**Product**

An enclosed pneumatic power clamp with two arms, to hold sheet-metal panels in car-body welding fixtures.

**Who needs it**

Body plants that run and repair their own fixtures. A stuck or worn clamp stops a cell, so their fitters must be able to free it in place and overhaul it at the bench.

**Targets**

- Clamping force: 2,310 N on both arms together, 121 mm from the pivot, at 5.5 bar
- Arm opening: 97°
- Opening or closing time: 1.2 s at most, without slamming, with a 1.5 kg contact block on each arm
- Stays clamped if air is lost; a fitter can open it without air
- Life: 3 million cycles among weld spatter and dust
- Size, closed, without hose fittings: 525 × 110 × 120 mm at most
- Mass: 9 kg at most
- Arms and air seals can be changed with hand tools, without disturbing the rest of the working parts
- Volume: 2,500 a year

**Must fit**

- Supply: filtered air, 7 bar at most, through G3/8 ports
- Fixture bracket: four M8 screws on 30 × 55 mm and two 8 mm dowels 55 mm apart between them, from either side
- Contact blocks: M10 screws and 8 mm dowels, alternating at 13 mm pitch from 61 to 139 mm from the pivot
- End-of-stroke switches (plant's own): G3/8 seat between two 1/4-20 holes 35.5 mm apart, ½ inch probe

**Our shop and suppliers**

Turning, milling, grinding, plate cutting, welding and assembly in house; outside firms for castings, forgings, mouldings, extrusions, fasteners, springs, heat treatment and coatings.

**Design reasoning**

## What the arms ask for

The clamping moment is 2,310 N × 0.121 m = 280 N m, or 140 N m an arm. It is needed only at closure. During the swing, two 1.5 kg contact blocks ask for 2 × 1.5 × 9.81 × 0.121 = 3.6 N m, plus the arms' own weight. So I want a drive that is fast and weak when open, strong when closed, and locked without air.

The fixture feels the clamping force 190 mm from the middle of its bolt pattern: 439 N m. If the two dowels took it all, each would carry 8.0 kN, or 160 MPa in shear.

## Getting 280 N m from a slim cylinder

| Choice | Taken | Alternative | Why it loses |
|---|---|---|---|
| Drive | Cylinder and toggle | Cylinder straight onto a crank | Even a 60 mm crank at its best angle needs 4.7 kN, a 104 mm bore. With walls that nearly fills the 110 mm width, and it doesn't lock |
| | | Rack and 30 mm radius pinion | 9.3 kN, a 147 mm bore |
| Side thrust | Rollers in tracks | Rod guided by its bush alone | 8.8 kN × 151 mm on a 15.9 mm rod gives about 3,400 MPa |
| | | Sliding block | At 0.12 friction it eats 1.06 kN of the piston's 1.74 kN |
| Head | Two forged halves | Halves milled from solid | Each starts as a 6.6 kg block and is mostly cut away |
| Arm joint | Spread hexagon | Plain hexagon, 0.05 mm clearance | About ±0.5 mm of rattle at the contact block |
| | | Welded arm | Can't be changed |

The crank is 31.75 mm, the links are 38.2 mm, and the shaft lies 38.1 mm from the rod axis. The piston's 73.6 mm stroke turns the arms through 97°.

A 63.5 mm bore gives 3,167 mm² × 0.55 MPa = 1.74 kN. Without friction, torque is piston force × crank / tan(link angle from square), so 280 N m is reached at 11°. The contact blocks then have 2.8 mm left to travel. A 50 mm bore would leave only 1.1 mm, so shimming would be touchier.

## Where the load goes

| Place | Load at 280 N m | What carries it |
|---|---|---|
| Crank pin | 280 / 0.03175 = 8.8 kN | Hardened bush, about 75 MPa |
| Each link | 4.4 kN | 13.7 × 6 mm waist, 54 MPa |
| Each track roller | 4.4 kN | 6.3 kN static rating |
| Each shaft bearing | (8.8 − 2.3) / 2 = 3.3 kN | 25.4 mm needle bearing |
| Each arm, first hole | 1,155 N × 60 mm | 52 MPa |

Wide open, the link pushes with 1.77 kN at a 30 mm lever. That gives 54 N m, ample for the swing.

## Locking, and getting out of the lock

The roller pin stops 0.4 mm past the line through the crank pin. The clamping load then pushes the rod end forward with 8.8 kN × 0.4 / 38.2 = 92 N, against the head's end wall. The piston is still 1 mm short of its front block, so the cylinder's lengths have no say in the lock.

The links are 0.1 mm longer than the shaft's offset. Half of that takes up bearing play; the other half wedges the crank on a hardened stop block, ground in 0.02 mm grades and chosen for each head.

An 8 mm hole in the nose, under a rubber plug, lets a 6 mm drift knock the toggle open.

## The head

The split runs square to the shaft, so each half holds one shaft bearing and one track, and the toggle is laid in from the open side. The loaded track wall carries its roller exactly on the rod axis; the 0.1 mm play is all on the idle side. Roller contact reaches about 1,170 MPa, so the tracks are hardened and ground.

Six M6 screws close the head. One dowel enters a round hole; the other enters a slot along their common line, so an error in their distance can't jam the joint. O-rings at the shaft keep dirt out.

## The cylinder

Four M8 tie bolts on a 56.5 mm square clamp blocks, tube and a 9.5 mm spacer plate to the head's flange. Steel end blocks would add about 1 kg each and break the mass limit, so they are aluminium. A hub on each side of the piston enters a cushion seal for about the last 20 mm of stroke, and a needle sets the bleed.

## Materials and processes at 2,500 a year

| Pieces | Material | Process and what it asks |
|---|---|---|
| End blocks, spacer plate | 6061-T6 | Sawn and machined; bores round one axis |
| Tube | 6063-T6 | Drawn, sawn, faced, hard anodised |
| Piston | 6061-T6 | Turned |
| Piston rod | 42CrMo4 | Turned, ground, chromed |
| Rod bush | Phosphor bronze | Turned in one chucking |
| Cushion needles | Brass C360 | Turned, slotted |
| Tie bolts | 23MnB4 | Cold headed, thread rolled, class 10.9 |
| Housing halves | C45 | Forged with 5° draft, then milled; tracks hardened, ground |
| Crankshaft | 16MnCr5 | Forged, machined, case hardened between the hexagons, ground |
| Links | C45 | Cut from plate, hardened, ground |
| Arms | C45 | Cut from plate, milled, broached |
| Rod end | C45 | Turned, milled, reamed |
| Pins, pivot bushes | 100Cr6 | Turned, hardened to 62 HRC, ground |
| Stop block | 11SMnPb30 | Milled, case hardened, ground |

Bearings, track rollers, seals, retaining rings, plugs, screws and dowels are bought.

## Air, assembly and repair

Both air ports face the same side, for two hoses. There are no electrics; the switch seats are plugged until the plant fits switches.

The left half lies open side up and takes the stop block, bearings, rollers and the finished toggle; the right half closes it. Spacer plate, front block, piston, tube and rear block are stacked over the rod, and the tie bolts go in last. Then the arms slide on. Taper plugs spread the hexagons before the set screws are tightened.

For new seals, the tie bolts come out and the head stays shut. A face spanner turns the piston. Either of the rod's two equal threads may let go first; both ways free the front block. An arm comes off after two screws and its taper plug.

## Check against the brief

- **2,310 N at 121 mm:** met near closure by calculation. With friction, I estimate that full torque comes only in the last 0.7°, about 1.5 mm at the contact blocks; to be tested.
- **97° opening:** met.
- **1.2 s, no slamming:** 73.6 mm at 75 mm/s takes 0.98 s, but the cushions slow about the last 20 mm; time and soft stop to be tested.
- **Holds without air, opens by hand:** met in geometry; the drift blow is to be tested.
- **3 million cycles:** to be tested, among weld spatter and dust. The slit hexagon is the part to watch: an estimated 165 MPa each way against a fatigue limit of 220 MPa or more.
- **Size:** met, 475 × 99 × 105 mm against 525 × 110 × 120 mm.
- **Mass:** estimates run from 7.4 to 8.1 kg, inside 9 kg; to be weighed.
- **Interfaces, 7 bar:** interfaces met as drawn. The ports are G3/8. Four 9 mm holes for M8 on 30 × 55 mm, and two 8 mm dowel holes 55 mm apart, go through both halves. The arms' 10.5 and 8 mm holes alternate at 13 mm pitch from 61 to 139 mm. Each G3/8 switch seat lies between 1/4-20 holes 35.5 mm apart, with a 13 mm passage for the ½ inch probe. Tube hoop stress is 7 MPa at 7 bar; leakage to be tested.
- **Repair:** met in layout; loosening the piston's thread, which is secured with locking compound, by face spanner is to be tested.
- **2,500 a year:** the processes suit it; not costed.

Two weak spots remain. The toggle can exceed its rating if the tooling is shimmed too thick, and the rollers reach theirs at 2 × 6.3 kN × 31.75 mm = 400 N m. This stays open: before release, the torque that extra shim adds must be worked out, and the manual must say how to shim to 280 N m. A part-open arm can also drop when the air is dumped, so the clamp belongs behind the fixture's guard. But the guard doesn't help a fitter who reaches in with the air off, so the label on the tube is printed "Arms can drop with the air off. Prop them before reaching in", and the manual gives the same warning ahead of every repair.

design.py (build123d, millimetres) builds the pieces and their assembly, and ends with product, the parts list, where each made piece names the folder of its shop programs. Part 1 of 2:

FILE: design.py
"""Enclosed pneumatic power clamp with two straight arms: a tie-rod cylinder drives a roller-guided toggle in a split, forged head."""
from collections import namedtuple
from functools import cache
from math import acos, asin, atan2, cos, degrees, hypot, radians, sin, tan

from build123d import *


Tap = namedtuple("Tap", "d pitch depth drill drill_depth")
DRILL_POINT = 140
LEAD_IN = 0.5
FLOOR_CORNER = 0.5
DRAFT, FLANGE_DRAFT = 5, 3.3
FORGING_STOCK = 1.3

# Cylinder
BLOCK = 3 * IN
BLOCK_LENGTH = 1.5 * IN
BLOCK_BREAK = 0.3
BORE = 2.5 * IN
TUBE_D = 2.75 * IN
TUBE_LENGTH = 35 / 8 * IN
TUBE_LEAD, TUBE_LEAD_LENGTH = 0.7, 1.2  # wider than the seals' lips
PLATE = 3 / 8 * IN
TIE_PITCH = 56.5  # ISO 15552 pattern of a 63 bore
TIE_D = 8
TIE_HOLE, TIE_LENGTH, TIE_THREAD = 9, 210, 22
TIE_HEAD_AF, TIE_HEAD = 13, 5.3  # ISO 4014 head
TIE_SPOTS = [(y * TIE_PITCH / 2, z * TIE_PITCH / 2) for y, z in ((1, 1), (-1, 1), (-1, -1), (1, -1))]
LABEL_LENGTH, LABEL_WIDTH, LABEL_FILM, LABEL_CORNER, LABEL_X = 51, 36.5, 0.15, 3, 91.5

# Ports and switch seats, from each block's inner face
PORT_BACK = 5 / 8 * IN
PORT = Tap(16.66, IN / 19, 13, 15.25, 16)
PORT_PASSAGE = 10
PROBE_PASSAGE = 13  # for the 1/2 x 1.025 inch probe of an end-of-stroke cylinder switch
SWITCH_PITCH = 35.5
SWITCH_TAP = Tap(IN / 4, IN / 20, 13, 5.1, 17)  # 1/4-20 UNC
PLUG_LENGTH, PLUG_SOCKET, PLUG_MOUTH, PLUG_SUNK = 10, 8, 9.6, 0.3  # DIN 906, drawn without its taper
CAP_D, CAP_HEAD, CAP_SHANK, CAP_WALL = 20.5, 2.7, 9, 1.2
FRONT_CAP_LIFT = 1.4

# Inside the end blocks
SPIGOT, SPIGOT_D = 6, BORE - 0.1
TUBE_RING_BORE, TUBE_RING_CORD = 59.5, 2.5
TUBE_GROOVE_AT, TUBE_GROOVE = 1.2, 3.3
RECESS_D, RECESS = 52, 1
CUSHION_D, CUSHION = 30, 5
CUSHION_GROOVE, CUSHION_LIP_D, CUSHION_LIP = CUSHION + 0.2, 28, 1.5
POCKET_D, POCKET = 26, 23.4
PASSAGE_DEPTH = 28
BLEED_D, BLEED_OFFSET = 2.5, 18.5
NEEDLE_TAP = Tap(6, 0.75, 18, 5.25, 21.5)
NEEDLE_BORE, NEEDLE_BORE_DEPTH, NEEDLE_SEAT = 8, 10, 3
NEEDLE_SUNK, NEEDLE_HEAD, NEEDLE_THREAD, NEEDLE_STEM, NEEDLE_LENGTH = 3.5, 5, 12.5, 16.5, 20
NEEDLE_HEAD_D, NEEDLE_STEM_D, NEEDLE_TIP_D = NEEDLE_BORE - 0.1, 3.5, 2
NEEDLE_NECK_D, NEEDLE_NECK = 4.8, 1.5
NEEDLE_RING_BORE, NEEDLE_RING_CORD, NEEDLE_GROOVE_AT, NEEDLE_GROOVE = 5.5, 1.5, 2.1, 2
NEEDLE_SLOT, NEEDLE_SLOT_DEPTH = 0.8, 1.2
NEEDLE_MOUTH, NEEDLE_MOUTH_DEPTH = 9, 2.6
CIRCLIP_GROOVE_D, CIRCLIP_GROOVE, CIRCLIP_AT = 9.4, 0.9, 1.2  # DIN 472
CIRCLIP_BORE, CIRCLIP, CIRCLIP_GAP, CIRCLIP_LUG, CIRCLIP_EYE = 6.8, 0.8, 3.6, 2.2, 1

# Piston and rod
PISTON_D, PISTON = BORE - 0.5, 24.5
PISTON_SPARE = 1  # left before the front block when the toggle is locked: the cylinder's lengths have no say in the lock
HUB_D, HUB, HUB_LEAD, HUB_LEAD_LENGTH = 22, 26, 1, 3
CUP_GROOVE_D, CUP_GROOVE, CUP_AT = 54, 5.2, 7.6
WEAR_GROOVE_D, WEAR_GROOVE = 60.4, 6.2
GREASE_D, GREASE = 58, 3
SPANNER_PITCH, SPANNER_HOLE, SPANNER_DEPTH = 40, 5.2, 6  # for a face spanner with 5 mm pins
ROD_D = 5 / 8 * IN
ROD_TAP = Tap(12, 1.25, 27, 10.75, 31)
ROD_STUD, ROD_NECK_D, ROD_NECK = 22, 10.2, 2.5
ROD_FLATS_AF, ROD_FLATS, ROD_FLATS_BACK = 13, 10, 9

# Rod bush
GLAND_SEAT, GLAND_BODY = 1.25 * IN, 11
PILOT_D, PILOT = 1 * IN, 6
GLAND_LENGTH = BLOCK_LENGTH - POCKET + PLATE + PILOT
SLIP = 0.05
GLAND_RING_BORE, GLAND_RING_CORD, GLAND_GROOVE_AT, GLAND_GROOVE = 28.5, 2, 3, 2.7
GLAND_MOUTH, GLAND_LEAD_ANGLE, GLAND_LEAD_BLEND = 33, 20, 2  # the seat's lead-ins for this O-ring, to ISO 3601-2
ROD_SEAL_D, ROD_SEAL_AT, ROD_SEAL = 7 / 8 * IN, 3, 5.2
WIPER_D, WIPER, WIPER_LAND = 20.6, 3.2, 1.6
CLIP_GROOVE_D, CLIP_GROOVE, CLIP_BORE, CLIP, CLIP_GAP = 33.3, 0.9, 28.8, 0.8, 8  # a ring without lugs, which would foul the pilot

# Toggle
CRANK = 1.25 * IN
SHAFT_RISE = 1.5 * IN
PAST_CENTRE = 0.4  # here the rod end's nose meets the head's end wall, and the clamp stays locked without air
PIN_D, LINK_HOLE, PIVOT_D = IN / 2, 13, 14.3  # the pins' steps: under the rollers, in the links, in the bushes
PIN_PRESS, PIN_PLAY, ROLLER_PLAY, BEARING_PLAY = 0.03, 0.04, 0.04, 0.02
LOST_LIFT = (ROLLER_PLAY + PIN_PLAY + BEARING_PLAY) / 2  # the rod end's bush lies outside the links' load path
PRELOAD = 0.05  # wedges the crank on the stop block with about 4 kN in the links; clamped work takes this load over
LINK = SHAFT_RISE + LOST_LIFT + PRELOAD
EYE_D, EYE_PRESS = 17.5, 0.04
BUSH_SHRINK = 0.025  # what a bush's bore loses when it is pressed in
BUSH_D, BUSH_BORE = EYE_D + EYE_PRESS, PIVOT_D + PIN_PLAY + BUSH_SHRINK
BUSH_GROOVE_D, BUSH_GROOVE = 15.1, 1.2
TONGUE = 10
LINK_R, LINK_WAIST_R, LINK_THICKNESS, SIDE_PLAY = 11, 35, 6, 0.1
ROLLER_D, ROLLER_RACE, ROLLER_WIDTH = 1 * IN, 14.9, 10.3  # the pair bears 400 N m at the shaft: the tooling is shimmed to 280
ROD_END_D, ROD_END_AF, ROD_END_BACK, ROD_END_NOSE, ROD_END_CONE, TONGUE_BACK = 1 * IN, 22, 46, 16, 3, 13.5
LINK_Y = TONGUE / 2 + SIDE_PLAY + LINK_THICKNESS / 2
ROLLER_Y = LINK_Y + LINK_THICKNESS / 2 + 3 * SIDE_PLAY + ROLLER_WIDTH / 2
CRANK_PIN_LENGTH = 2 * LINK_Y + LINK_THICKNESS
ROLLER_PIN_LENGTH = 2 * ROLLER_Y + ROLLER_WIDTH

# Head: x from the flange's face, y from the rod toward the shaft, z from the joint face
SHAFT_X = 125
ROLLER_X = SHAFT_X + CRANK + PAST_CENTRE
SIDE, RIM = 26, 15
BACK, NECK_TOP, CROWN = -BLOCK / 2, 41, 67
SLOPE_FOOT, SLOPE = SHAFT_X - 27, 65
NOSE, NOSE_TOP = SHAFT_X + 60, SHAFT_X + 53
NOSE_BEVEL_X, NOSE_BEVEL_Y = SHAFT_X + 29, -20
RIM_SETBACK = 0.6
BOSS_R = 21.3
RIB_R, RIB_END, PAD_END = 20, SHAFT_X + 33, 82
DISH_X, DISH_LENGTH, DISH_WIDTH, DISH_FLOOR, DISH_DRAFT = 43, 38, 33, 16, 8
FLANGE_TIP, FLANGE_ROOT, FLANGE_TAPER, SIDE_START = 43, 16.5, 15, 15.5
WAIST, WAIST_HALF, EAR_INSIDE = 35, 20, 23.5
FORGED_EDGE = 2
TIE_TAP = Tap(TIE_D, 1.25, 21, 6.8, 23)  # right through the flange
RUN_OUT_X, RUN_OUT_D, RUN_OUT = 21.5, 10.5, 2.5  # pockets in the side for that drill and tap to run out in
RUN_OUT_SPOTS = [(RUN_OUT_X, y) for y, _ in TIE_SPOTS[:2]]

# Inside the head
CAVITY, CHANNEL_HALF, CHANNEL_START, CAVITY_END, CAVITY_CORNER = 11.5, 19.5, 7, ROLLER_X + ROD_END_NOSE, 8.5
PILOT_DEPTH = 8
HUB_ROOM_R, HUB_ROOM_FOOT, TIP_ROOM_R = 20.8, SHAFT_X - 30, 13.5
TRACK_PLAY = 0.1  # all on the idle side: the loaded wall carries the rollers on the rod's axis
TRACK_WIDTH, TRACK_FLOOR, TRACK_OVERRUN = ROLLER_D + TRACK_PLAY, 22, 2
RELEASE_D, RELEASE_WALL, RELEASE_RECESS_D = 8, 7.5, 14  # a 6 mm drift knocks the toggle open here without air; also for grease and a depth gauge
RELEASE_X = CAVITY_END + RELEASE_WALL
RELEASE_LIP, RELEASE_GROOVE_D, RELEASE_GROOVE = 2, 9.5, 3
BUNG_D, BUNG_HEAD, BUNG_BARB_D = 12, 2, 9.2
BEARING_D, BEARING_WIDTH, BEARING_PRESS = 1.25 * IN, 7 / 16 * IN, 0.03  # the seat is the catalogue's 1.2495 to 1.2505 inch; the cup comes oversize
SHAFT_RING_BORE, SHAFT_RING_CORD, SHAFT_RING_SEAT = 25, 3, 30.4
THRUST_D, THRUST_CAGE, THRUST_WASHER = 39.7, 2, 2.4
STOP_LENGTH, STOP_HEIGHT, STOP_CORNER, STOP_POCKET, STOP_PLAY = 12, 8, 3.2, 13, 0.1
LUG_HEIGHT, LUG_START, LUG_END = 15.5, 11, 17
STOP_SPOT = (SHAFT_X + 19, SHAFT_RISE + LUG_HEIGHT + STOP_HEIGHT / 2)
ROW = 27.5
SCREW_SPOTS = [(26, ROW), (26, -ROW), (94, -ROW), (SHAFT_X + 19, -ROW), (SHAFT_X + 34, SHAFT_RISE + 20), (86, ROW)]
SCREW_TAP = Tap(6, 1, 17.5, 5, 20)
SCREW_HOLE, SCREW_COUNTERBORE, SCREW_SEAT, SCREW_LENGTH = 6.6, 10.5, 8.5, 20
DOWEL_SPOTS = [(12, ROW), (SHAFT_X, -ROW)]
DOWEL_D, DOWEL_LENGTH, DOWEL_PRESS, DOWEL_DEPTH, DOWEL_DRILL, DOWEL_DRILL_DEPTH = 6, 16, 0.02, 8.2, 5.8, 9.5
DOWEL_SLOT_LENGTH, DOWEL_SLOT_WIDTH = 8, DOWEL_D + 0.03  # in the right half, for the ISO 2338 m6 dowel by the flange
DOWEL_LINE = degrees(atan2(DOWEL_SPOTS[1][1] - DOWEL_SPOTS[0][1], DOWEL_SPOTS[1][0] - DOWEL_SPOTS[0][0]))
MOUNT_X, MOUNT_PITCH, MOUNT_HOLE, MOUNT_DOWEL = 56, 30, 9, 8  # four M8 screws and two 8 mm dowels of the fixture
MOUNT_SPOTS = [(MOUNT_X + x * MOUNT_PITCH / 2, y * ROW) for x, y in ((-1, 1), (1, 1), (1, -1), (-1, -1))]
MOUNT_DOWEL_SPOTS = [(MOUNT_X, ROW), (MOUNT_X, -ROW)]

# Arms
ARM_WIDTH, ARM_GAP, ARM_BREAK = 23, 0.6, 0.7
ARM_HUB_D, ARM_BLEND = 57, 10
ARM_LENGTH, ARM_HEIGHT = 147.5, 1 * IN
ARM_STEP, ARM_STEP_X = 1, 49.5
ARM_HOLE_X, ARM_HOLE_PITCH, ARM_HOLES = 61, 13, 7
ARM_SCREW_HOLE, ARM_DOWEL_HOLE = 10.5, 8
ARM_SCREW_XS, ARM_DOWEL_XS = ([ARM_HOLE_X + k * ARM_HOLE_PITCH for k in range(first, ARM_HOLES, 2)] for first in (0, 1))
HEX_AF, HEX_PILOT, HEX_MOUTH = 22, 22.5, 23.2  # the hub's face stops on the journal's end
SET_TAP = Tap(10, 1.5, 22, 8.5, 25)
SET_LENGTH, DOG_SCREW_LENGTH, DOG_D, DOG, SET_SOCKET = 12, 20, 7, 5, 5
ARM_Y = SIDE + ARM_GAP + ARM_WIDTH / 2
CLAMP_FORCE, CLAMP_REACH = 2310, 121  # newtons on both arms together, in the last degree of closing

# Shaft with crank
JOURNAL_D, JOURNAL_END, SHAFT_END, SHAFT_LEAD = 1 * IN, SIDE + ARM_GAP, 49, 2
CRANK_HUB_R, CRANK_TIP_R = 19.5, 12.2
RACE_D, RACE = 37, CAVITY - THRUST_WASHER - THRUST_CAGE - SIDE_PLAY
SPREAD_TAP = Tap(13.16, IN / 19, 12.5, 11.8, 15)  # G1/4; the R1/4 plug that spreads it is drawn without its taper
SPREAD_SOCKET = 7
SLIT, SLIT_DEPTH, SLIT_ROOT_D = 1.6, 10, 4  # the slit ends in a cross hole, which keeps cracks from starting at its root
DOG_SEAT_D, DOG_SEAT_R = 7.5, ARM_HUB_D / 2 - DOG_SCREW_LENGTH

# Places along the rod, clamped
AXIS_Z = BLOCK / 2
FRONT_X = BLOCK_LENGTH + TUBE_LENGTH
HEAD_X = FRONT_X + BLOCK_LENGTH + PLATE
GLAND_X = FRONT_X + POCKET
PISTON_X = FRONT_X - SPIGOT - PISTON_SPARE - PISTON / 2
ROD_X = PISTON_X + PISTON / 2 + HUB
ROD_LENGTH = HEAD_X + ROLLER_X - ROD_END_BACK - ROD_X
STROKE = TUBE_LENGTH - 2 * SPIGOT - PISTON - PISTON_SPARE
ROLLER_PIN_SINK = ROLLER_PLAY / 2  # the locked links press both pins to the far side of their play
LINK_LEAN = degrees(asin(PAST_CENTRE / LINK))


def crank_angle(travel):
    """How far the crank is turned toward the rod when the piston has drawn back by travel."""
    ahead, rise = CRANK + PAST_CENTRE - travel, SHAFT_RISE + ROLLER_PIN_SINK
    span = hypot(ahead, rise)
    return degrees(atan2(rise, ahead) - acos((CRANK**2 + span**2 - LINK**2) / (2 * CRANK * span)))


OPENING = crank_angle(STROKE) - crank_angle(0)  # 97 degrees


def half_section(points):
    """The half section of a round piece about Z, from (diameter, z) corners."""
    with BuildSketch(Plane.XZ) as section:
        with BuildLine():
            Polyline([(d / 2, z) for d, z in points], close=True)
        make_face()
    return section.sketch


def groove(outer, root, start, width):
    return [(outer, start), (root, start), (root, start + width), (outer, start + width)]


def both_ends(points):
    """Corners for z above zero, completed by their mirror image."""
    return [(d, -z) for d, z in reversed(points)] + points


def rounded_outline(corners):
    """A sketch through (x, y, radius) corners."""
    with BuildSketch() as outline:
        Polygon(*[(x, y) for x, y, _ in corners], align=None)
        for x, y, radius in corners:
            if radius:
                fillet(outline.vertices().sort_by_distance((x, y, 0))[0], radius)
    return outline.sketch


def point_length(d):
    return d / 2 / tan(radians(DRILL_POINT / 2))


def drilled(d, depth, lead=0):
    """The room that a drill leaves below z = 0, with a countersink of lead."""
    mouth = [(d + 2 * lead, 0), (d, -lead)] if lead else [(d, 0)]
    with BuildPart() as hole:
        revolve(half_section([(0, 0), *mouth, (d, -depth), (0, -depth - point_length(d))]), Axis.Z)
    return hole.part


def tapped(tap, lead=LEAD_IN):
    """The room of a tapped hole below z = 0."""
    mouth = [(tap.d + 2 * lead, 0), (tap.d, -lead)] if lead else [(tap.d, 0)]
    with BuildPart() as hole:
        revolve(half_section([(0, 0), *mouth, (tap.d, -tap.depth), (0, -tap.depth)]), Axis.Z)
        add(drilled(tap.drill, tap.drill_depth))
    return hole.part


def sleeve(bore, outer, length, lead=0):
    """A ring or pin about Z, centred on the origin, with its outer edges chamfered."""
    with BuildPart() as ring:
        Cylinder(outer / 2, length)
        if lead:
            chamfer(ring.edges().filter_by(GeomType.CIRCLE), lead)
        if bore:
            Hole(bore / 2)
    return ring.part


# Cylinder. The end blocks have their inner face at z = 0, the spigot toward +z and the switch seat toward +y.

SPIGOT_OUTSIDE = [(SPIGOT_D, 0), *groove(SPIGOT_D, TUBE_RING_BORE, TUBE_GROOVE_AT, TUBE_GROOVE), (SPIGOT_D, SPIGOT - LEAD_IN), (SPIGOT_D - 2 * LEAD_IN, SPIGOT)]
CUSHION_FLOOR = SPIGOT - RECESS - CUSHION_LIP - CUSHION_GROOVE
SPIGOT_INSIDE = [(RECESS_D, SPIGOT), (RECESS_D - 2 * RECESS, SPIGOT - RECESS), (CUSHION_LIP_D + 2 * LEAD_IN, SPIGOT - RECESS),
                 (CUSHION_LIP_D, SPIGOT - RECESS - LEAD_IN), (CUSHION_LIP_D, CUSHION_FLOOR), (POCKET_D, CUSHION_FLOOR)]
GLAND_SEAT_INSIDE = [(GLAND_SEAT, -BLOCK_LENGTH), (GLAND_SEAT, -POCKET), (POCKET_D, -POCKET)]
GLAND_LEAD = (GLAND_MOUTH - GLAND_SEAT) / 2 / tan(radians(GLAND_LEAD_ANGLE))
GLAND_LEAD_ZS = (-BLOCK_LENGTH, -POCKET - GLAND_BODY)


def end_block(port_side):
    """What both end blocks share; the air port looks toward port_side along X, the cushion needle the other way."""
    seat_face = Plane((0, BLOCK / 2, -PORT_BACK), x_dir=(1, 0, 0), z_dir=(0, 1, 0))
    port_face, needle_face = (Plane((side * BLOCK / 2, 0, -PORT_BACK), x_dir=(0, 1, 0), z_dir=(side, 0, 0)) for side in (port_side, -port_side))
    with BuildPart() as block:
        Box(BLOCK, BLOCK, BLOCK_LENGTH, align=(Align.CENTER, Align.CENTER, Align.MAX))
        chamfer(block.edges().group_by(Axis.Z)[0], BLOCK_BREAK)
        revolve(half_section([(0, 0), *SPIGOT_OUTSIDE, (0, SPIGOT)]), Axis.Z)
        revolve(half_section([(0, SPIGOT), *SPIGOT_INSIDE, (POCKET_D, -POCKET), (0, -POCKET)]), Axis.Z, mode=Mode.SUBTRACT)
        with Locations((0, 0, CUSHION_FLOOR + CUSHION_GROOVE / 2)):
            Cylinder(CUSHION_D / 2, CUSHION_GROOVE, mode=Mode.SUBTRACT)
        with Locations(*TIE_SPOTS):
            add(drilled(TIE_HOLE, BLOCK_LENGTH, LEAD_IN), mode=Mode.SUBTRACT)
        with Locations(seat_face):
            add([tapped(PORT), drilled(PROBE_PASSAGE, PASSAGE_DEPTH)], mode=Mode.SUBTRACT)
            with GridLocations(SWITCH_PITCH, 0, 2, 1):
                add(tapped(SWITCH_TAP), mode=Mode.SUBTRACT)
        with Locations(port_face):
            add([tapped(PORT), drilled(PORT_PASSAGE, PASSAGE_DEPTH)], mode=Mode.SUBTRACT)
        # The trapped cushion air bleeds past the needle into the pocket
        with Locations(needle_face):
            add([tapped(NEEDLE_TAP, 0), drilled(NEEDLE_SEAT, PASSAGE_DEPTH)], mode=Mode.SUBTRACT)
            CounterSinkHole(NEEDLE_MOUTH / 2, NEEDLE_MOUTH / 2 + BLOCK_BREAK, NEEDLE_MOUTH_DEPTH, 90)
            with Locations((0, 0, -NEEDLE_MOUTH_DEPTH)):
                CounterSinkHole(NEEDLE_BORE / 2, NEEDLE_MOUTH / 2, NEEDLE_BORE_DEPTH - NEEDLE_MOUTH_DEPTH, 90)
            with Locations((0, 0, -CIRCLIP_AT - CIRCLIP_GROOVE / 2)):
                Cylinder(CIRCLIP_GROOVE_D / 2, CIRCLIP_GROOVE, mode=Mode.SUBTRACT)
        with Locations((-port_side * BLEED_OFFSET, 0, SPIGOT)):
            add(drilled(BLEED_D, SPIGOT + PORT_BACK), mode=Mode.SUBTRACT)
    return block.part


def make_rear_block():
    return end_block(1)


def make_front_block():
    with BuildPart() as block:
        add(end_block(-1))
        revolve(half_section([(0, -BLOCK_LENGTH), *GLAND_SEAT_INSIDE, (0, -POCKET)]), Axis.Z, mode=Mode.SUBTRACT)
        with Locations((0, 0, -POCKET - GLAND_BODY - CLIP_GROOVE / 2)):
            Cylinder(CLIP_GROOVE_D / 2, CLIP_GROOVE, mode=Mode.SUBTRACT)
        # The greased O-ring is led in at the face, and again where it has sprung out into the retaining ring's groove
        with BuildSketch(Plane.XZ), Locations(*[(0, z) for z in GLAND_LEAD_ZS]):
            add(rounded_outline([(0, 0, 0), (GLAND_MOUTH / 2, 0, 0), (GLAND_SEAT / 2, GLAND_LEAD, GLAND_LEAD_BLEND),
                                 (GLAND_SEAT / 2, 2 * GLAND_LEAD, 0), (0, 2 * GLAND_LEAD, 0)]))
        revolve(axis=Axis.Z, mode=Mode.SUBTRACT)
    return block.part


def make_spacer_plate():
    with BuildPart() as plate:
        Box(BLOCK, BLOCK, PLATE, align=(Align.CENTER, Align.CENTER, Align.MIN))
        Hole(PILOT_D / 2)
        chamfer(plate.edges().filter_by(Plane.XY), BLOCK_BREAK)
        with Locations(*TIE_SPOTS):
            Hole(TIE_HOLE / 2)
    return plate.part


def make_tube():
    end = TUBE_LENGTH / 2
    with BuildPart() as tube:
        revolve(half_section(both_ends([(BORE, end - TUBE_LEAD_LENGTH), (BORE + 2 * TUBE_LEAD, end), (TUBE_D, end)])), Axis.Z)
    return tube.part


PISTON_END = [(PISTON_D, PISTON / 2 - LEAD_IN), (PISTON_D - 2 * LEAD_IN, PISTON / 2), (HUB_D, PISTON / 2),
              (HUB_D, PISTON / 2 + HUB - HUB_LEAD_LENGTH), (HUB_D - 2 * HUB_LEAD, PISTON / 2 + HUB)]


def make_piston():
    """Both hubs are alike: each closes a cushion and is the target of a switch probe."""
    grooves = [(GREASE_D, GREASE / 2), (WEAR_GROOVE_D, GREASE / 2), (WEAR_GROOVE_D, WEAR_GROOVE / 2), (PISTON_D, WEAR_GROOVE / 2),
               *groove(PISTON_D, CUP_GROOVE_D, CUP_AT - CUP_GROOVE / 2, CUP_GROOVE)]
    with BuildPart() as piston:
        revolve(half_section(both_ends([*grooves, *PISTON_END, (0, PISTON / 2 + HUB)])), Axis.Z)
        with Locations((0, 0, PISTON / 2 + HUB)):
            add(tapped(ROD_TAP), mode=Mode.SUBTRACT)
        with Locations((0, 0, -PISTON / 2)), GridLocations(SPANNER_PITCH, 0, 2, 1):
            add(drilled(SPANNER_HOLE, SPANNER_DEPTH), rotation=(180, 0, 0), mode=Mode.SUBTRACT)
    return piston.part


ROD_SHOULDER = ROD_LENGTH / 2
ROD_TIP = ROD_SHOULDER + ROD_STUD
ROD_STUD_OUTSIDE = [(ROD_D, ROD_SHOULDER - 3 * LEAD_IN), (ROD_D - 2 * LEAD_IN, ROD_SHOULDER), (ROD_TAP.d, ROD_SHOULDER), (ROD_TAP.d, ROD_TIP - 1), (ROD_TAP.d - 2, ROD_TIP)]


def make_piston_rod():
    """Piston and rod end are screwed home against its shoulders, so there is nothing to set."""
    with BuildPart() as rod:
        revolve(half_section(both_ends([*ROD_STUD_OUTSIDE, (0, ROD_TIP)])), Axis.Z)
        with Locations(*[(0, 0, side * (ROD_SHOULDER + ROD_NECK / 2)) for side in (1, -1)]):
            add(sleeve(ROD_NECK_D, ROD_D, ROD_NECK), mode=Mode.SUBTRACT)
        with Locations((0, 0, ROD_SHOULDER - ROD_FLATS_BACK)), GridLocations(ROD_FLATS_AF + ROD_D, 0, 2, 1):
            Box(ROD_D, ROD_D, ROD_FLATS, mode=Mode.SUBTRACT)
    return rod.part


GLAND_D, GLAND_NOSE_D, GLAND_BORE = GLAND_SEAT - SLIP, PILOT_D - SLIP, ROD_D + 0.08
WIPER_AT = GLAND_LENGTH - WIPER_LAND - WIPER
GLAND_NOSE = [(GLAND_D, GLAND_BODY), (GLAND_NOSE_D, GLAND_BODY), (GLAND_NOSE_D, GLAND_LENGTH - LEAD_IN), (GLAND_NOSE_D - 2 * LEAD_IN, GLAND_LENGTH)]


def make_rod_bush():
    """Its nose is the pilot that centres the spacer plate and the head."""
    outside = [(GLAND_D - 2 * LEAD_IN, 0), (GLAND_D, LEAD_IN), *groove(GLAND_D, GLAND_RING_BORE, GLAND_GROOVE_AT, GLAND_GROOVE), *GLAND_NOSE]
    inside = [(GLAND_BORE, 0), *groove(GLAND_BORE, ROD_SEAL_D, ROD_SEAL_AT, ROD_SEAL), *groove(GLAND_BORE, WIPER_D, WIPER_AT, WIPER), (GLAND_BORE, GLAND_LENGTH)]
    with BuildPart() as bush:
        revolve(half_section(outside + inside[::-1]), Axis.Z)
    return bush.part


NEEDLE_POINT = [(NEEDLE_TAP.d, NEEDLE_THREAD - LEAD_IN), (NEEDLE_TAP.d - 2 * LEAD_IN, NEEDLE_THREAD), (NEEDLE_STEM_D, NEEDLE_THREAD),
                (NEEDLE_STEM_D, NEEDLE_STEM), (NEEDLE_TIP_D, NEEDLE_LENGTH)]
NEEDLE_CONTACT = NEEDLE_STEM + (NEEDLE_LENGTH - NEEDLE_STEM) * (NEEDLE_STEM_D - NEEDLE_SEAT) / (NEEDLE_STEM_D - NEEDLE_TIP_D)
NEEDLE_LIFT = NEEDLE_TAP.drill_depth + point_length(NEEDLE_TAP.drill - NEEDLE_SEAT) - NEEDLE_SUNK - NEEDLE_CONTACT  # one turn off its seat


def make_cushion_needle():
    """The head's top is at z = 0; the O-ring's friction keeps the setting. Three turns off its seat, still sealed, it meets the circlip."""
    profile = [(0, 0), (NEEDLE_HEAD_D, 0), *groove(NEEDLE_HEAD_D, NEEDLE_RING_BORE, NEEDLE_GROOVE_AT, NEEDLE_GROOVE), (NEEDLE_HEAD_D, NEEDLE_HEAD),
               (NEEDLE_NECK_D, NEEDLE_HEAD), (NEEDLE_NECK_D, NEEDLE_HEAD + NEEDLE_NECK), (NEEDLE_TAP.d, NEEDLE_HEAD + NEEDLE_NECK),
               *NEEDLE_POINT, (0, NEEDLE_LENGTH)]
    with BuildPart() as needle:
        revolve(half_section(profile), Axis.Z)
        Box(NEEDLE_BORE, NEEDLE_SLOT, 2 * NEEDLE_SLOT_DEPTH, mode=Mode.SUBTRACT)
    return needle.part


TIE_HEAD_SECTION = [(0, TIE_HEAD), (TIE_HEAD_AF - 0.5, TIE_HEAD), (TIE_HEAD_AF + 2.5, TIE_HEAD - 0.9), (TIE_HEAD_AF + 2.5, 0)]


def make_tie_bolt():
    with BuildPart() as bolt:
        with BuildSketch():
            RegularPolygon(TIE_HEAD_AF / 2, 6, major_radius=False)
        extrude(amount=TIE_HEAD)
        revolve(half_section([*TIE_HEAD_SECTION, (0, 0)]), Axis.Z, mode=Mode.INTERSECT)
        Cylinder(TIE_D / 2, TIE_LENGTH, align=(Align.CENTER, Align.CENTER, Align.MAX))
        chamfer(bolt.edges().sort_by(Axis.Z)[0], 0.8)
    return bolt.part


# Head

def rim_outline():
    slope_top = SLOPE_FOOT + (CROWN - NECK_TOP) / tan(radians(SLOPE))
    back, top = BACK + RIM_SETBACK, NECK_TOP - RIM_SETBACK
    return rounded_outline([(MOUNT_X, back, 0), (NOSE_BEVEL_X, back, 15), (NOSE, NOSE_BEVEL_Y, 20), (NOSE_TOP, CROWN, 20),
                            (slope_top, CROWN, 17), (SLOPE_FOOT, top, 12), (MOUNT_X, top, 0)])


def pad_outline():
    """What stands above the rim: the mounting pad, the rib over the roller track and the bearing boss."""
    boss_front, boss_back = SHAFT_X + BOSS_R, SHAFT_X - BOSS_R
    with BuildSketch() as pad:
        add(rounded_outline([(-20, BACK, 0), (PAD_END, BACK, 8), (PAD_END, -RIB_R, 6), (RIB_END, -RIB_R, 0), (RIB_END, RIB_R, 0),
                             (boss_front, RIB_R, 6), (boss_front, SHAFT_RISE, 0), (SHAFT_X, NECK_TOP, 0), (-20, NECK_TOP, 0)]))
        with Locations((RIB_END, 0)), Locations(Rotation(0, 0, 180)):
            Circle(RIB_R)
        with Locations((SHAFT_X, SHAFT_RISE)):
            Circle(BOSS_R)
        fillet(pad.vertices().sort_by_distance((boss_back, NECK_TOP, 0))[0], 6)
    return pad.sketch


def drafted(outline, top):
    """A body from the parting up to top, with the forging's draft."""
    parting = Plane.XY.offset(-FORGING_STOCK)
    with BuildPart() as body:
        with BuildSketch(parting):
            add(outline)
        extrude(amount=top + FORGING_STOCK)
        draft(body.faces().filter_by(Plane.XY, reverse=True), parting, DRAFT)
    return body.part


@cache
def housing_forging():
    """The right half as forged, with stock on the joint face, the side and the flange."""
    side = SIDE + FORGING_STOCK
    heel = -FORGING_STOCK - (FLANGE_TIP + FORGING_STOCK) * tan(radians(FLANGE_DRAFT))
    root, tip = (FLANGE_ROOT - (z - SIDE) * tan(radians(FLANGE_TAPER)) for z in (side, FLANGE_TIP))
    with BuildPart() as rim:
        add(drafted(rim_outline(), RIM))
        fillet(rim.edges().group_by(Axis.Z)[-1], FORGED_EDGE)
    with BuildPart() as dish:
        with BuildSketch(Plane.XY.offset(DISH_FLOOR)), Locations((DISH_X, 0)):
            RectangleRounded(DISH_LENGTH, DISH_WIDTH, 8)
        extrude(amount=RIM)
        draft(dish.faces().filter_by(Plane.XY, reverse=True), Plane.XY.offset(DISH_FLOOR), -DISH_DRAFT)
        fillet(dish.edges().group_by(Axis.Z)[0], 2 * FORGED_EDGE)
    with BuildPart() as forging:
        with BuildSketch(Plane.XZ):
            add(rounded_outline([(heel, -FORGING_STOCK, 0), (NOSE, -FORGING_STOCK, 0), (NOSE, side, 0), (root, side, 3),
                                 (tip, FLANGE_TIP, 2.5), (-FORGING_STOCK, FLANGE_TIP, 2.5)]))
        extrude(amount=BLOCK, both=True)
        add(drafted(pad_outline(), FLANGE_TIP + 1), mode=Mode.INTERSECT)
        fillet([max(forging.edges().filter_by(Axis.X).filter_by_position(Axis.Z, side - 0.1, side + 0.1), key=lambda edge: edge.length)], FORGED_EDGE)
        with BuildSketch(Plane.YZ):
            add(rounded_outline([(-WAIST_HALF, WAIST, 6), (WAIST_HALF, WAIST, 6), (2 * EAR_INSIDE - WAIST_HALF, 2 * FLANGE_TIP - WAIST, 0),
                                 (WAIST_HALF - 2 * EAR_INSIDE, 2 * FLANGE_TIP - WAIST, 0)]))
        extrude(amount=FLANGE_ROOT, both=True, mode=Mode.SUBTRACT)
        add(dish.part, mode=Mode.SUBTRACT)
        fillet(forging.edges().sort_by_distance((DISH_X, DISH_WIDTH / 2, side))[0], FORGED_EDGE)
        add(rim.part)
        fillet(forging.edges().sort_by_distance((SHAFT_X, -RIB_R, RIM))[0], FORGED_EDGE)
    return forging.part


def polar(radius, angle, centre=(0, 0)):
    return (centre[0] + radius * cos(radians(angle)), centre[1] + radius * sin(radians(angle)))


def lever_outline(hub, tip):
    """Two circles a crank's length apart, with their common tangents."""
    touch = degrees(acos((hub - tip) / CRANK))
    with BuildSketch() as lever:
        Polygon(polar(hub, -touch), polar(tip, -touch, (CRANK, 0)), polar(tip, touch, (CRANK, 0)), polar(hub, touch), align=None)
        Circle(hub)
        with Locations(Location((CRANK, 0), 180)):
            Circle(tip)
    return lever.sketch


def cavity_outline():
    shaft = (SHAFT_X, SHAFT_RISE)
    with BuildSketch() as cavity:
        add(rounded_outline([(CHANNEL_START, -CHANNEL_HALF, CAVITY_CORNER), (CAVITY_END, -CHANNEL_HALF, CAVITY_CORNER),
                             (CAVITY_END, CHANNEL_HALF, CHANNEL_HALF), (SHAFT_X + CRANK + TIP_ROOM_R, SHAFT_RISE, 0),
                             (*polar(HUB_ROOM_R, 160, shaft), 0), (HUB_ROOM_FOOT, CHANNEL_HALF, CAVITY_CORNER), (CHANNEL_START, CHANNEL_HALF, CAVITY_CORNER)]))
        with Locations(shaft):
            add(lever_outline(HUB_ROOM_R, TIP_ROOM_R))
    return cavity.sketch


def track_outline():
    with BuildSketch() as track, Locations((ROLLER_X - STROKE / 2, TRACK_PLAY / 2)):
        SlotCenterToCenter(STROKE + 2 * TRACK_OVERRUN, TRACK_WIDTH)
    return track.sketch


def stop_pocket_outline():
    """The block lies against the pocket's back; the play is on the crank's side."""
    with BuildSketch() as pocket, Locations(STOP_SPOT), Locations((0, -STOP_PLAY / 2)):
        RectangleRounded(STOP_LENGTH, STOP_HEIGHT + STOP_PLAY, STOP_CORNER)
    return pocket.sketch


def release_recess_outline():
    with BuildSketch() as recess:
        Circle(RELEASE_RECESS_D / 2)
    return recess.sketch


def milled_pocket(outline, depth):
    with BuildPart() as pocket:
        extrude(outline, depth)
        fillet(pocket.edges().group_by(Axis.Z)[-1], FLOOR_CORNER)
    return pocket.part


def pocket_lead_in(outline, level):
    with BuildPart() as lead_in:
        with BuildSketch(Plane.XY.offset(level)):
            add(outline)
            offset(amount=LEAD_IN)
        extrude(amount=LEAD_IN, taper=45)
    return lead_in.part


@cache
def housing_half():
    """All that the two halves share, as the right one. They meet without a gasket: the head holds grease, not pressure."""
    flange_face = Plane((0, 0, 0), x_dir=(0, -1, 0), z_dir=(-1, 0, 0))
    seat_end = CAVITY + BEARING_WIDTH
    with BuildPart() as half:
        add(housing_forging())
        split(bisect_by=Plane.XY)
        split(bisect_by=Plane.YZ)
        with BuildSketch(Plane.XZ), Locations((SIDE_START, SIDE)):
            RectangleRounded(NOSE, RIM, FLOOR_CORNER, align=Align.MIN)
        extrude(amount=CROWN, both=True, mode=Mode.SUBTRACT)
        for outline, depth in ((cavity_outline(), CAVITY), (track_outline(), TRACK_FLOOR), (stop_pocket_outline(), STOP_POCKET)):
            add(milled_pocket(outline, depth), mode=Mode.SUBTRACT)
        add([pocket_lead_in(track_outline(), CAVITY), pocket_lead_in(stop_pocket_outline(), 0)], mode=Mode.SUBTRACT)
        with Locations(Plane.YZ.offset(NOSE)):
            add(milled_pocket(release_recess_outline(), NOSE - RELEASE_X), rotation=(180, 0, 0), mode=Mode.SUBTRACT)
        with Locations(Plane.YZ.offset(RELEASE_X)):
            CounterSinkHole(RELEASE_D / 2, RELEASE_D / 2 + LEAD_IN, RELEASE_WALL, 90)
            with Locations((0, 0, -RELEASE_LIP - RELEASE_GROOVE / 2)):
                Cylinder(RELEASE_GROOVE_D / 2, RELEASE_GROOVE, mode=Mode.SUBTRACT)
        bore = [(0, CAVITY), (BEARING_D + 2 * LEAD_IN, CAVITY), (BEARING_D, CAVITY + LEAD_IN), (BEARING_D, seat_end), (SHAFT_RING_SEAT, seat_end),
                (SHAFT_RING_SEAT, SIDE - LEAD_IN), (SHAFT_RING_SEAT + 2 * LEAD_IN, SIDE), (0, SIDE)]
        with Locations((SHAFT_X, SHAFT_RISE)):
            add(revolve(half_section(bore), Axis.Z, mode=Mode.PRIVATE), mode=Mode.SUBTRACT)
        with Locations(*MOUNT_SPOTS):
            Hole(MOUNT_HOLE / 2)
        with Locations(Plane.XY.offset(SIDE)), Locations(*MOUNT_DOWEL_SPOTS):
            CounterSinkHole(MOUNT_DOWEL / 2, MOUNT_DOWEL / 2 + LEAD_IN, counter_sink_angle=90)
        with Locations(Plane.XY.offset(SIDE)), Locations(*RUN_OUT_SPOTS):
            Hole(RUN_OUT_D / 2, RUN_OUT)
        with Locations(flange_face):
            CounterSinkHole(PILOT_D / 2, PILOT_D / 2 + LEAD_IN, PILOT_DEPTH, 90)
            with Locations(*TIE_SPOTS[:2]):
                add(tapped(TIE_TAP), mode=Mode.SUBTRACT)
    return half.part


def dowel_hole(d):
    with BuildPart() as hole:
        revolve(half_section([(0, 0), (d + 2 * LEAD_IN, 0), (d, -LEAD_IN), (d, -DOWEL_DEPTH), (0, -DOWEL_DEPTH)]), Axis.Z)
        add(drilled(DOWEL_DRILL, DOWEL_DRILL_DEPTH))
    return hole.part


def dowel_slot_outline():
    """It lies along the line of the two dowels, and takes up the error of their distance."""
    with BuildSketch() as slot, Locations(DOWEL_SPOTS[0]):
        SlotOverall(DOWEL_SLOT_LENGTH, DOWEL_SLOT_WIDTH, rotation=DOWEL_LINE)
    return slot.sketch


def make_right_housing():
    """The dowel by the shaft locates it in a round hole; the other, in a slot, keeps it from turning."""
    with BuildPart() as half:
        add(housing_half())
        with Locations(DOWEL_SPOTS[1]):
            add(dowel_hole(DOWEL_D), rotation=(180, 0, 0), mode=Mode.SUBTRACT)
        with Locations(DOWEL_SPOTS[0]):
            add(drilled(DOWEL_DRILL, DOWEL_DRILL_DEPTH), rotation=(180, 0, 0), mode=Mode.SUBTRACT)
        extrude(dowel_slot_outline(), DOWEL_DEPTH, mode=Mode.SUBTRACT)
        add(pocket_lead_in(dowel_slot_outline(), 0), mode=Mode.SUBTRACT)
        with Locations(Plane.XY.offset(SIDE)), Locations(*SCREW_SPOTS):
            CounterBoreHole(SCREW_HOLE / 2, SCREW_COUNTERBORE / 2, SIDE - SCREW_SEAT)
    return half.part


def make_left_housing():
    with BuildPart() as half:
        add(housing_half())
        mirror(about=Plane.XY, mode=Mode.REPLACE)
        with Locations(*DOWEL_SPOTS):
            add(dowel_hole(DOWEL_D - DOWEL_PRESS), mode=Mode.SUBTRACT)
        with Locations(*SCREW_SPOTS):
            add(tapped(SCREW_TAP), mode=Mode.SUBTRACT)
    return half.part


def crank_outline():
    """The crank as forged; the stop lug stands on its +y flank."""
    lug = LUG_HEIGHT + FORGING_STOCK
    with BuildSketch() as crank:
        add(lever_outline(CRANK_HUB_R, CRANK_TIP_R))
        Polygon((0, 0), polar(CRANK_TIP_R, 73, (CRANK, 0)), (LUG_END, lug), polar(CRANK_HUB_R, 80), align=None)
    return crank.sketch


def make_crankshaft():
    """Each end is a slit hexagon that a taper plug spreads in the arm; a dog screw in its seat keeps the arm on."""
    end = [(RACE_D, RACE), (JOURNAL_D, RACE), (JOURNAL_D, SHAFT_END - SHAFT_LEAD), (JOURNAL_D - 2 * SHAFT_LEAD, SHAFT_END), (0, SHAFT_END)]
    with BuildPart() as shaft:
        extrude(crank_outline(), TONGUE / 2, both=True)
        revolve(half_section(both_ends(end)), Axis.Z)
        shoulders = both_ends([(RACE_D, TONGUE / 2), (JOURNAL_D, RACE)])
        fillet([shaft.edges().sort_by_distance((-d / 2, 0, z))[0] for d, z in shoulders], FLOOR_CORNER)
        with BuildSketch(), Locations((LUG_START, LUG_HEIGHT)):
            RectangleRounded(CRANK, CRANK, FLOOR_CORNER, align=Align.MIN)
        extrude(amount=CAVITY, both=True, mode=Mode.SUBTRACT)
        with Locations((CRANK, 0, TONGUE / 2)):
            CounterSinkHole(EYE_D / 2, EYE_D / 2 + LEAD_IN, counter_sink_angle=90)
        for side in (Plane.XY, Plane.XY.rotated((180, 0, 0))):
            with BuildSketch(side.offset(JOURNAL_END)):
                Circle(JOURNAL_D)
                RegularPolygon((HEX_AF - SLIP) / 2, 6, major_radius=False, rotation=30, mode=Mode.SUBTRACT)
            extrude(amount=SHAFT_END, mode=Mode.SUBTRACT)
            with Locations(side.offset(SHAFT_END)):
                add(tapped(SPREAD_TAP), mode=Mode.SUBTRACT)
                Box(2 * JOURNAL_D, SLIT, 2 * SLIT_DEPTH, mode=Mode.SUBTRACT)
                with Locations((0, 0, -SLIT_DEPTH)):
                    Cylinder(SLIT_ROOT_D / 2, 2 * JOURNAL_D, rotation=(0, 90, 0), mode=Mode.SUBTRACT)
        with Locations((0, DOG_SEAT_R, ARM_Y), (0, DOG_SEAT_R, -ARM_Y)):
            Cylinder(DOG_SEAT_D / 2, DOG, rotation=(-90, 0, 0), align=(Align.CENTER, Align.CENTER, Align.MIN), mode=Mode.SUBTRACT)
    return shaft.part


ROD_END_OUTSIDE = [(ROD_END_D - 2, -ROD_END_BACK), (ROD_END_D, 1 - ROD_END_BACK), (ROD_END_D, ROD_END_NOSE - ROD_END_CONE), (ROD_END_D - 2 * ROD_END_CONE, ROD_END_NOSE)]


def make_rod_end():
    """The roller pin passes along X through the origin; the flat nose is the stop of the locked toggle."""
    with BuildPart() as end:
        revolve(half_section([(0, -ROD_END_BACK), *ROD_END_OUTSIDE, (0, ROD_END_NOSE)]), Axis.Z)
        with GridLocations(ROD_END_AF + ROD_END_D, 0, 2, 1):
            Box(ROD_END_D, ROD_END_D, 2 * ROD_END_BACK, mode=Mode.SUBTRACT)
        with Locations((0, 0, -TONGUE_BACK)), GridLocations(TONGUE + ROD_END_D, 0, 2, 1):
            Box(ROD_END_D, ROD_END_D, TONGUE_BACK + ROD_END_NOSE, align=(Align.CENTER, Align.CENTER, Align.MIN), mode=Mode.SUBTRACT)
        with Locations(Plane.YZ.offset(TONGUE / 2)):
            CounterSinkHole(EYE_D / 2, EYE_D / 2 + LEAD_IN, counter_sink_angle=90)
        with Locations((0, 0, -ROD_END_BACK)):
            add(tapped(ROD_TAP), rotation=(180, 0, 0), mode=Mode.SUBTRACT)
    return end.part


def link_outline():
    """The waist passes the shaft's thrust bearing in mid stroke."""
    touch = degrees(acos(LINK / 2 / (LINK_R + LINK_WAIST_R)))
    x, y = polar(LINK_R, 180 - touch, (LINK / 2, 0))
    with BuildSketch() as outline:
        with BuildLine():
            for side in (1, -1):
                ThreePointArc((side * x, -y), (side * (LINK / 2 + LINK_R), 0), (side * x, y))
                RadiusArc((side * x, side * y), (-side * x, side * y), LINK_WAIST_R)
        make_face()
    return outline.sketch


def make_link():
    with BuildPart() as link:
        extrude(link_outline(), LINK_THICKNESS / 2, both=True)
        with GridLocations(LINK, 0, 2, 1):
            Hole(LINK_HOLE / 2)
        chamfer(link.edges(Select.LAST).filter_by(GeomType.CIRCLE), BLOCK_BREAK)
    return link.part


PIN_SEAT_D, PIN_SHOULDER = LINK_HOLE + PIN_PRESS, TONGUE / 2 + SIDE_PLAY
PIN_SEAT = [(PIVOT_D, PIN_SHOULDER), (PIN_SEAT_D, PIN_SHOULDER), (PIN_SEAT_D, CRANK_PIN_LENGTH / 2 - LEAD_IN)]
CRANK_PIN_END = [*PIN_SEAT, (PIN_SEAT_D - 2 * LEAD_IN, CRANK_PIN_LENGTH / 2)]
ROLLER_PIN_END = [*PIN_SEAT, (PIN_D, CRANK_PIN_LENGTH / 2), (PIN_D, ROLLER_PIN_LENGTH / 2 - LEAD_IN), (PIN_D - 2 * LEAD_IN, ROLLER_PIN_LENGTH / 2)]


def shouldered_pin(end):
    """The links are pressed home against its shoulders, which keep the tongue's side play."""
    with BuildPart() as pin:
        revolve(half_section(both_ends([*end, (0, end[-1][1])])), Axis.Z)
    return pin.part


def make_roller_pin():
    """The links pass clear over the raceways at its ends."""
    return shouldered_pin(ROLLER_PIN_END)


def make_crank_pin():
    return shouldered_pin(CRANK_PIN_END)


def make_pivot_bush():
    """Its groove is packed with molybdenum grease before the pin goes in."""
    with BuildPart() as bush:
        add(sleeve(BUSH_BORE, BUSH_D, TONGUE, LEAD_IN))
        chamfer(bush.edges().filter_by(GeomType.CIRCLE).group_by(SortBy.RADIUS)[0], BLOCK_BREAK)
        Cylinder(BUSH_GROOVE_D / 2, BUSH_GROOVE, mode=Mode.SUBTRACT)
    return bush.part


def make_stop_block():
    """Its height is ground in grades 0.02 apart; each head gets the one that gives the toggle its preload."""
    with BuildPart() as block:
        with BuildSketch():
            RectangleRounded(STOP_LENGTH - STOP_PLAY, STOP_HEIGHT, STOP_CORNER)
        extrude(amount=STOP_POCKET - SIDE_PLAY, both=True)
        chamfer(block.edges().filter_by(Plane.XY), LEAD_IN)
    return block.part

def arm_outline():
    """The arm before its tooling face is milled."""
    top, bottom = ARM_HEIGHT / 2 + ARM_STEP, -ARM_HEIGHT / 2
    with BuildSketch() as outline:
        Circle(ARM_HUB_D / 2)
        Polygon((0, bottom), (ARM_LENGTH, bottom), (ARM_LENGTH, top), (0, top), align=None)
        fillet(outline.vertices().filter_by_position(Axis.X, 0, ARM_HUB_D / 2), ARM_BLEND)
    return outline.sketch


def make_arm():
    tooling_face = Plane((0, ARM_HEIGHT / 2, 0), x_dir=(1, 0, 0), z_dir=(0, 1, 0))
    with BuildPart() as arm:
        extrude(arm_outline(), ARM_WIDTH / 2, both=True)
        chamfer(arm.edges().filter_by(Plane.XY), ARM_BREAK)
        with Locations((ARM_STEP_X, ARM_HEIGHT / 2)):
            Box(ARM_LENGTH, ARM_HEIGHT, ARM_WIDTH, align=(Align.MIN, Align.MIN, Align.CENTER), mode=Mode.SUBTRACT)
        mouth = [(HEX_PILOT, (ARM_WIDTH + HEX_PILOT - HEX_MOUTH) / 2), (HEX_MOUTH, ARM_WIDTH / 2), (0, ARM_WIDTH / 2)]
        revolve(half_section(both_ends(mouth)), Axis.Z, mode=Mode.SUBTRACT)
        with BuildSketch():
            RegularPolygon(HEX_AF / 2, 6, major_radius=False, rotation=30)
        extrude(amount=ARM_WIDTH, both=True, mode=Mode.SUBTRACT)
        with Locations(tooling_face):
            with Locations(*[(x, 0) for x in ARM_SCREW_XS]):
                Hole(ARM_SCREW_HOLE / 2)
            with Locations(*[(x, 0) for x in ARM_DOWEL_XS]):
                CounterSinkHole(ARM_DOWEL_HOLE / 2, ARM_DOWEL_HOLE / 2 + BLOCK_BREAK, counter_sink_angle=90)
        with Locations(Location((0, ARM_HUB_D / 2, 0), (-90, 0, 0)), Location((-ARM_HUB_D / 2, 0, 0), (0, -90, 0))):
            add(tapped(SET_TAP), mode=Mode.SUBTRACT)
    return arm.part


# Bought parts

def o_ring(bore, cord):
    with BuildPart() as ring:
        Torus((bore + cord) / 2, cord / 2)
    return ring.part


def lip_seal(inner, outer, height):
    """A U-cup for the gap between two diameters, as moulded; its lips look toward +z."""
    gap = outer - inner
    lip, heel, top = gap / 10, gap / 20, height / 2
    section = [(inner + heel, -top), (outer - heel, -top), (outer - heel, 0), (outer + lip, top * 0.7), (outer - heel, top), (outer - gap / 4, top),
               (outer - gap * 0.4, 0), (inner + gap * 0.4, 0), (inner + gap / 4, top), (inner + heel, top), (inner - lip, top * 0.7), (inner + heel, 0)]
    with BuildPart() as seal:
        revolve(half_section(section), Axis.Z)
    return seal.part


def socket_screw(section, socket, socket_depth):
    """A screw from its half section, which starts at the middle of its top face."""
    with BuildPart() as screw:
        revolve(half_section(section), Axis.Z)
        with BuildSketch(Plane.XY.offset(section[0][1])):
            RegularPolygon(socket / 2, 6, major_radius=False)
        extrude(amount=-socket_depth, mode=Mode.SUBTRACT)
    return screw.part


def pipe_plug(d, socket):
    return socket_screw([(0, 0), (d - 2, 0), (d, -0.8), (d, 0.8 - PLUG_LENGTH), (d - 2, -PLUG_LENGTH), (0, -PLUG_LENGTH)], socket, 6)


def make_seat_plug():
    with BuildPart() as plug:
        add(pipe_plug(PORT.d, PLUG_SOCKET))
        revolve(half_section([(0, 0), (PLUG_MOUTH, 0), (0, -PLUG_MOUTH / 2)]), Axis.Z, mode=Mode.SUBTRACT)
    return plug.part


def make_expanding_screw():
    return pipe_plug(SPREAD_TAP.d, SPREAD_SOCKET)


def make_housing_screw():
    return socket_screw([(0, 6), (9, 6), (10, 5.4), (10, 0), (6, 0), (6, 0.6 - SCREW_LENGTH), (4.8, -SCREW_LENGTH), (0, -SCREW_LENGTH)], 5, 3.3)


def make_set_screw():
    d = SET_TAP.d
    return socket_screw([(0, 0), (d, 0), (d, 0.6 - SET_LENGTH), (d - 1.2, -SET_LENGTH), (0, -SET_LENGTH)], SET_SOCKET, 4.7)


def make_dog_screw():
    d, tip = SET_TAP.d, -DOG_SCREW_LENGTH
    return socket_screw([(0, 0), (d - 2, 0), (d, -1), (d, tip + DOG + 1), (DOG_D, tip + DOG), (DOG_D, tip), (0, tip)], SET_SOCKET, 4)


def make_release_plug():
    """Its barb snaps behind the lip of the release hole."""
    tip = -RELEASE_LIP - RELEASE_GROOVE
    barb = [(0, tip), (RELEASE_D - 1, tip), (BUNG_BARB_D, -RELEASE_LIP - LEAD_IN), (BUNG_BARB_D, -RELEASE_LIP), (RELEASE_D, -RELEASE_LIP)]
    with BuildPart() as plug:
        revolve(half_section([*barb, (RELEASE_D, 0), (BUNG_D, 0), (BUNG_D, BUNG_HEAD), (0, BUNG_HEAD)]), Axis.Z)
        fillet(plug.edges().sort_by(Axis.Z)[-1], 1)
    return plug.part


def make_dowel():
    with BuildPart() as dowel, Locations((0, 0, DOWEL_LENGTH / 2)):
        add(sleeve(0, DOWEL_D, DOWEL_LENGTH, 0.6))
    return dowel.part


def make_port_cap():
    hollow, floor = PORT.drill - 2 * CAP_WALL, CAP_WALL - CAP_SHANK
    with BuildPart() as cap:
        revolve(half_section([(0, -CAP_SHANK), (PORT.drill, -CAP_SHANK), (PORT.d, 1 - CAP_SHANK), (PORT.d, 0), (CAP_D, 0), (CAP_D, CAP_HEAD),
                              (hollow, CAP_HEAD), (hollow, floor), (0, floor)]), Axis.Z)
        fillet(cap.edges().filter_by(GeomType.CIRCLE).group_by(SortBy.RADIUS)[-1], 1)
    return cap.part


def make_label():
    with BuildPart() as label:
        with BuildSketch(Plane.ZX):
            RectangleRounded(LABEL_LENGTH, LABEL_WIDTH, LABEL_CORNER)
        extrude(amount=TUBE_D)
        add(sleeve(TUBE_D, TUBE_D + 2 * LABEL_FILM, TUBE_LENGTH), mode=Mode.INTERSECT)
    return label.part


def make_tube_o_ring():
    return o_ring(TUBE_RING_BORE, TUBE_RING_CORD)


def make_bush_o_ring():
    return o_ring(GLAND_RING_BORE, GLAND_RING_CORD)


def make_needle_o_ring():
    return o_ring(NEEDLE_RING_BORE, NEEDLE_RING_CORD)


def make_shaft_o_ring():
    return o_ring(SHAFT_RING_BORE, SHAFT_RING_CORD)


def make_piston_seal():
    return lip_seal(CUP_GROOVE_D, BORE, CUP_GROOVE - 0.4)


def make_rod_seal():
    return lip_seal(ROD_D, ROD_SEAL_D, ROD_SEAL - 0.4)


def make_rod_wiper():
    return lip_seal(ROD_D, WIPER_D, WIPER - 0.2)


def make_cushion_seal():
    """Its lip closes on the piston's hub, and lifts to let the air in."""
    section = [(HUB_D + 1, 0), (CUSHION_D - 1, 0), (CUSHION_D + SLIP, LEAD_IN), (CUSHION_D + SLIP, CUSHION), (CUSHION_D - 3, CUSHION), (CUSHION_D - 3, 2),
               (HUB_D + 3, 2), (HUB_D + 1, CUSHION - LEAD_IN), (HUB_D - 1, CUSHION - 1), (HUB_D + 1, 1.5)]
    with BuildPart() as seal:
        revolve(half_section(section), Axis.Z)
    return seal.part


def split_ring(bore, outer, width, gap):
    with BuildPart() as ring:
        add(sleeve(bore, outer, width))
        Box(gap, outer, width, align=(Align.CENTER, Align.MIN, Align.CENTER), mode=Mode.SUBTRACT)
    return ring.part


def make_wear_ring():
    return split_ring(WEAR_GROOVE_D, BORE - 0.1, WEAR_GROOVE - 0.2, 2)


def make_retaining_ring():
    return split_ring(CLIP_BORE, CLIP_GROOVE_D, CLIP, CLIP_GAP)


def make_needle_circlip():
    """A 3 mm screwdriver passes between its lugs."""
    lugs = [polar((NEEDLE_MOUTH - CIRCLIP_LUG) / 2, angle) for angle in (45, 135)]
    with BuildPart() as circlip:
        add(split_ring(CIRCLIP_BORE, CIRCLIP_GROOVE_D, CIRCLIP, CIRCLIP_GAP))
        with Locations(*lugs):
            Cylinder(CIRCLIP_LUG / 2, CIRCLIP)
            Hole(CIRCLIP_EYE / 2)
    return circlip.part


CUP_D, CUP_RACE, CUP_LIP = BEARING_D + BEARING_PRESS, 30.2, 0.8


def make_bearing_cup():
    end = BEARING_WIDTH / 2
    lip = [(CUP_RACE, end - CUP_LIP), (JOURNAL_D + 0.6, end - CUP_LIP), (JOURNAL_D + 0.6, end), (CUP_D - 0.6, end), (CUP_D, end - LEAD_IN)]
    with BuildPart() as cup:
        revolve(half_section(both_ends(lip)), Axis.Z)
    return cup.part


def make_bearing_needles():
    pitch, needle, length = (CUP_RACE + JOURNAL_D) / 2, (CUP_RACE - JOURNAL_D - BEARING_PLAY) / 2, BEARING_WIDTH - 2 * CUP_LIP - 0.2
    with BuildPart() as cage:
        add(sleeve(pitch - 0.8, pitch + 0.8, length))
        with PolarLocations(pitch / 2, 24):
            Cylinder(needle / 2, length - 1.6)
    return cage.part


def make_thrust_needles():
    inner, outer = JOURNAL_D + 2, RACE_D - 0.6
    with BuildPart() as cage:
        add(sleeve(JOURNAL_D + 0.1, THRUST_D, THRUST_CAGE - 0.6))
        with PolarLocations((inner + outer) / 4, 20):
            Cylinder(THRUST_CAGE / 2, (outer - inner) / 2, rotation=(0, 90, 0))
    return cage.part


def make_thrust_washer():
    return sleeve(JOURNAL_D + 0.1, THRUST_D, THRUST_WASHER)


def make_track_roller():
    return sleeve(ROLLER_RACE, ROLLER_D, ROLLER_WIDTH, LEAD_IN)


def make_roller_needles():
    return sleeve(PIN_D, ROLLER_RACE - ROLLER_PLAY, ROLLER_WIDTH)


def forward(x):
    """On the rod axis at x, the piece's z toward the nose and its y up."""
    return Location(Plane((x, 0, AXIS_Z), x_dir=(0, 1, 0), z_dir=(1, 0, 0)))


def backward(x):
    return forward(x) * Rot(0, 180, 0)


def in_head(x, y, z=0):
    """A place in the head's own coordinates."""
    return Location((HEAD_X + x, -z, AXIS_Z + y), (90, 0, 0))


def on_shaft(z):
    """Both places z from the middle of the shaft, each looking outward."""
    return [in_head(SHAFT_X, SHAFT_RISE, z), in_head(SHAFT_X, SHAFT_RISE, -z) * Rot(180, 0, 0)]


def copies(name, count):
    return [f"{name}-{k + 1}" for k in range(count)]


def thread(tap, start, way, length, male=False):
    return {"male": male, "d": tap.d, "pitch": tap.pitch, "from": start, "to": Vector(start) + Vector(way) * length}


def put(names, way=None, travel=30):
    step = {"put": [names] if isinstance(names, str) else names}
    return step | {"from": way, "travel": travel} if way else step


if __name__ == "__main__":
    port_xs = (BLOCK_LENGTH - PORT_BACK, FRONT_X + PORT_BACK)
    tube_ring_at = TUBE_GROOVE_AT + TUBE_GROOVE / 2
    needle_y = NEEDLE_SUNK - BLOCK / 2
    roller_pin = (ROLLER_X, -ROLLER_PIN_SINK)
    link_middle, crank_pin = (polar(length, 90 + LINK_LEAN, roller_pin) for length in (LINK / 2, LINK))  # the preload is drawn into the crank's bush
    sides = (1, -1)
    assembly = Compound(children=[
        forward(BLOCK_LENGTH) * make_rear_block(),  # Rear block-1
        forward(BLOCK_LENGTH + TUBE_LENGTH / 2) * make_tube(),  # Tube-1
        backward(FRONT_X) * make_front_block(),  # Front block-1
        forward(HEAD_X - PLATE) * make_spacer_plate(),  # Spacer plate-1
        *[backward(0) * Pos(spot) * Rot(0, 0, 30) * make_tie_bolt() for spot in TIE_SPOTS],  # Tie bolt
        forward(LABEL_X) * make_label(),  # Label-1
        *[Location((x, 0, BLOCK - PLUG_SUNK)) * make_seat_plug() for x in port_xs],  # Seat plug
        *[Location((x, BLOCK / 2 + lift, AXIS_Z), (-90, 0, 0)) * make_port_cap() for x, lift in zip(port_xs, (0, FRONT_CAP_LIFT))],  # Port cap
        *[Location((x, needle_y, AXIS_Z), (-90, 0, 0)) * make_cushion_needle() for x in port_xs],  # Cushion needle
        *[Location((x, needle_y + NEEDLE_GROOVE_AT + NEEDLE_GROOVE / 2, AXIS_Z), (-90, 0, 0)) * make_needle_o_ring() for x in port_xs],  # Needle O-ring
        *[Location((x, CIRCLIP_AT + CIRCLIP / 2 - BLOCK / 2, AXIS_Z), (-90, 0, 0)) * make_needle_circlip() for x in port_xs],  # Needle circlip
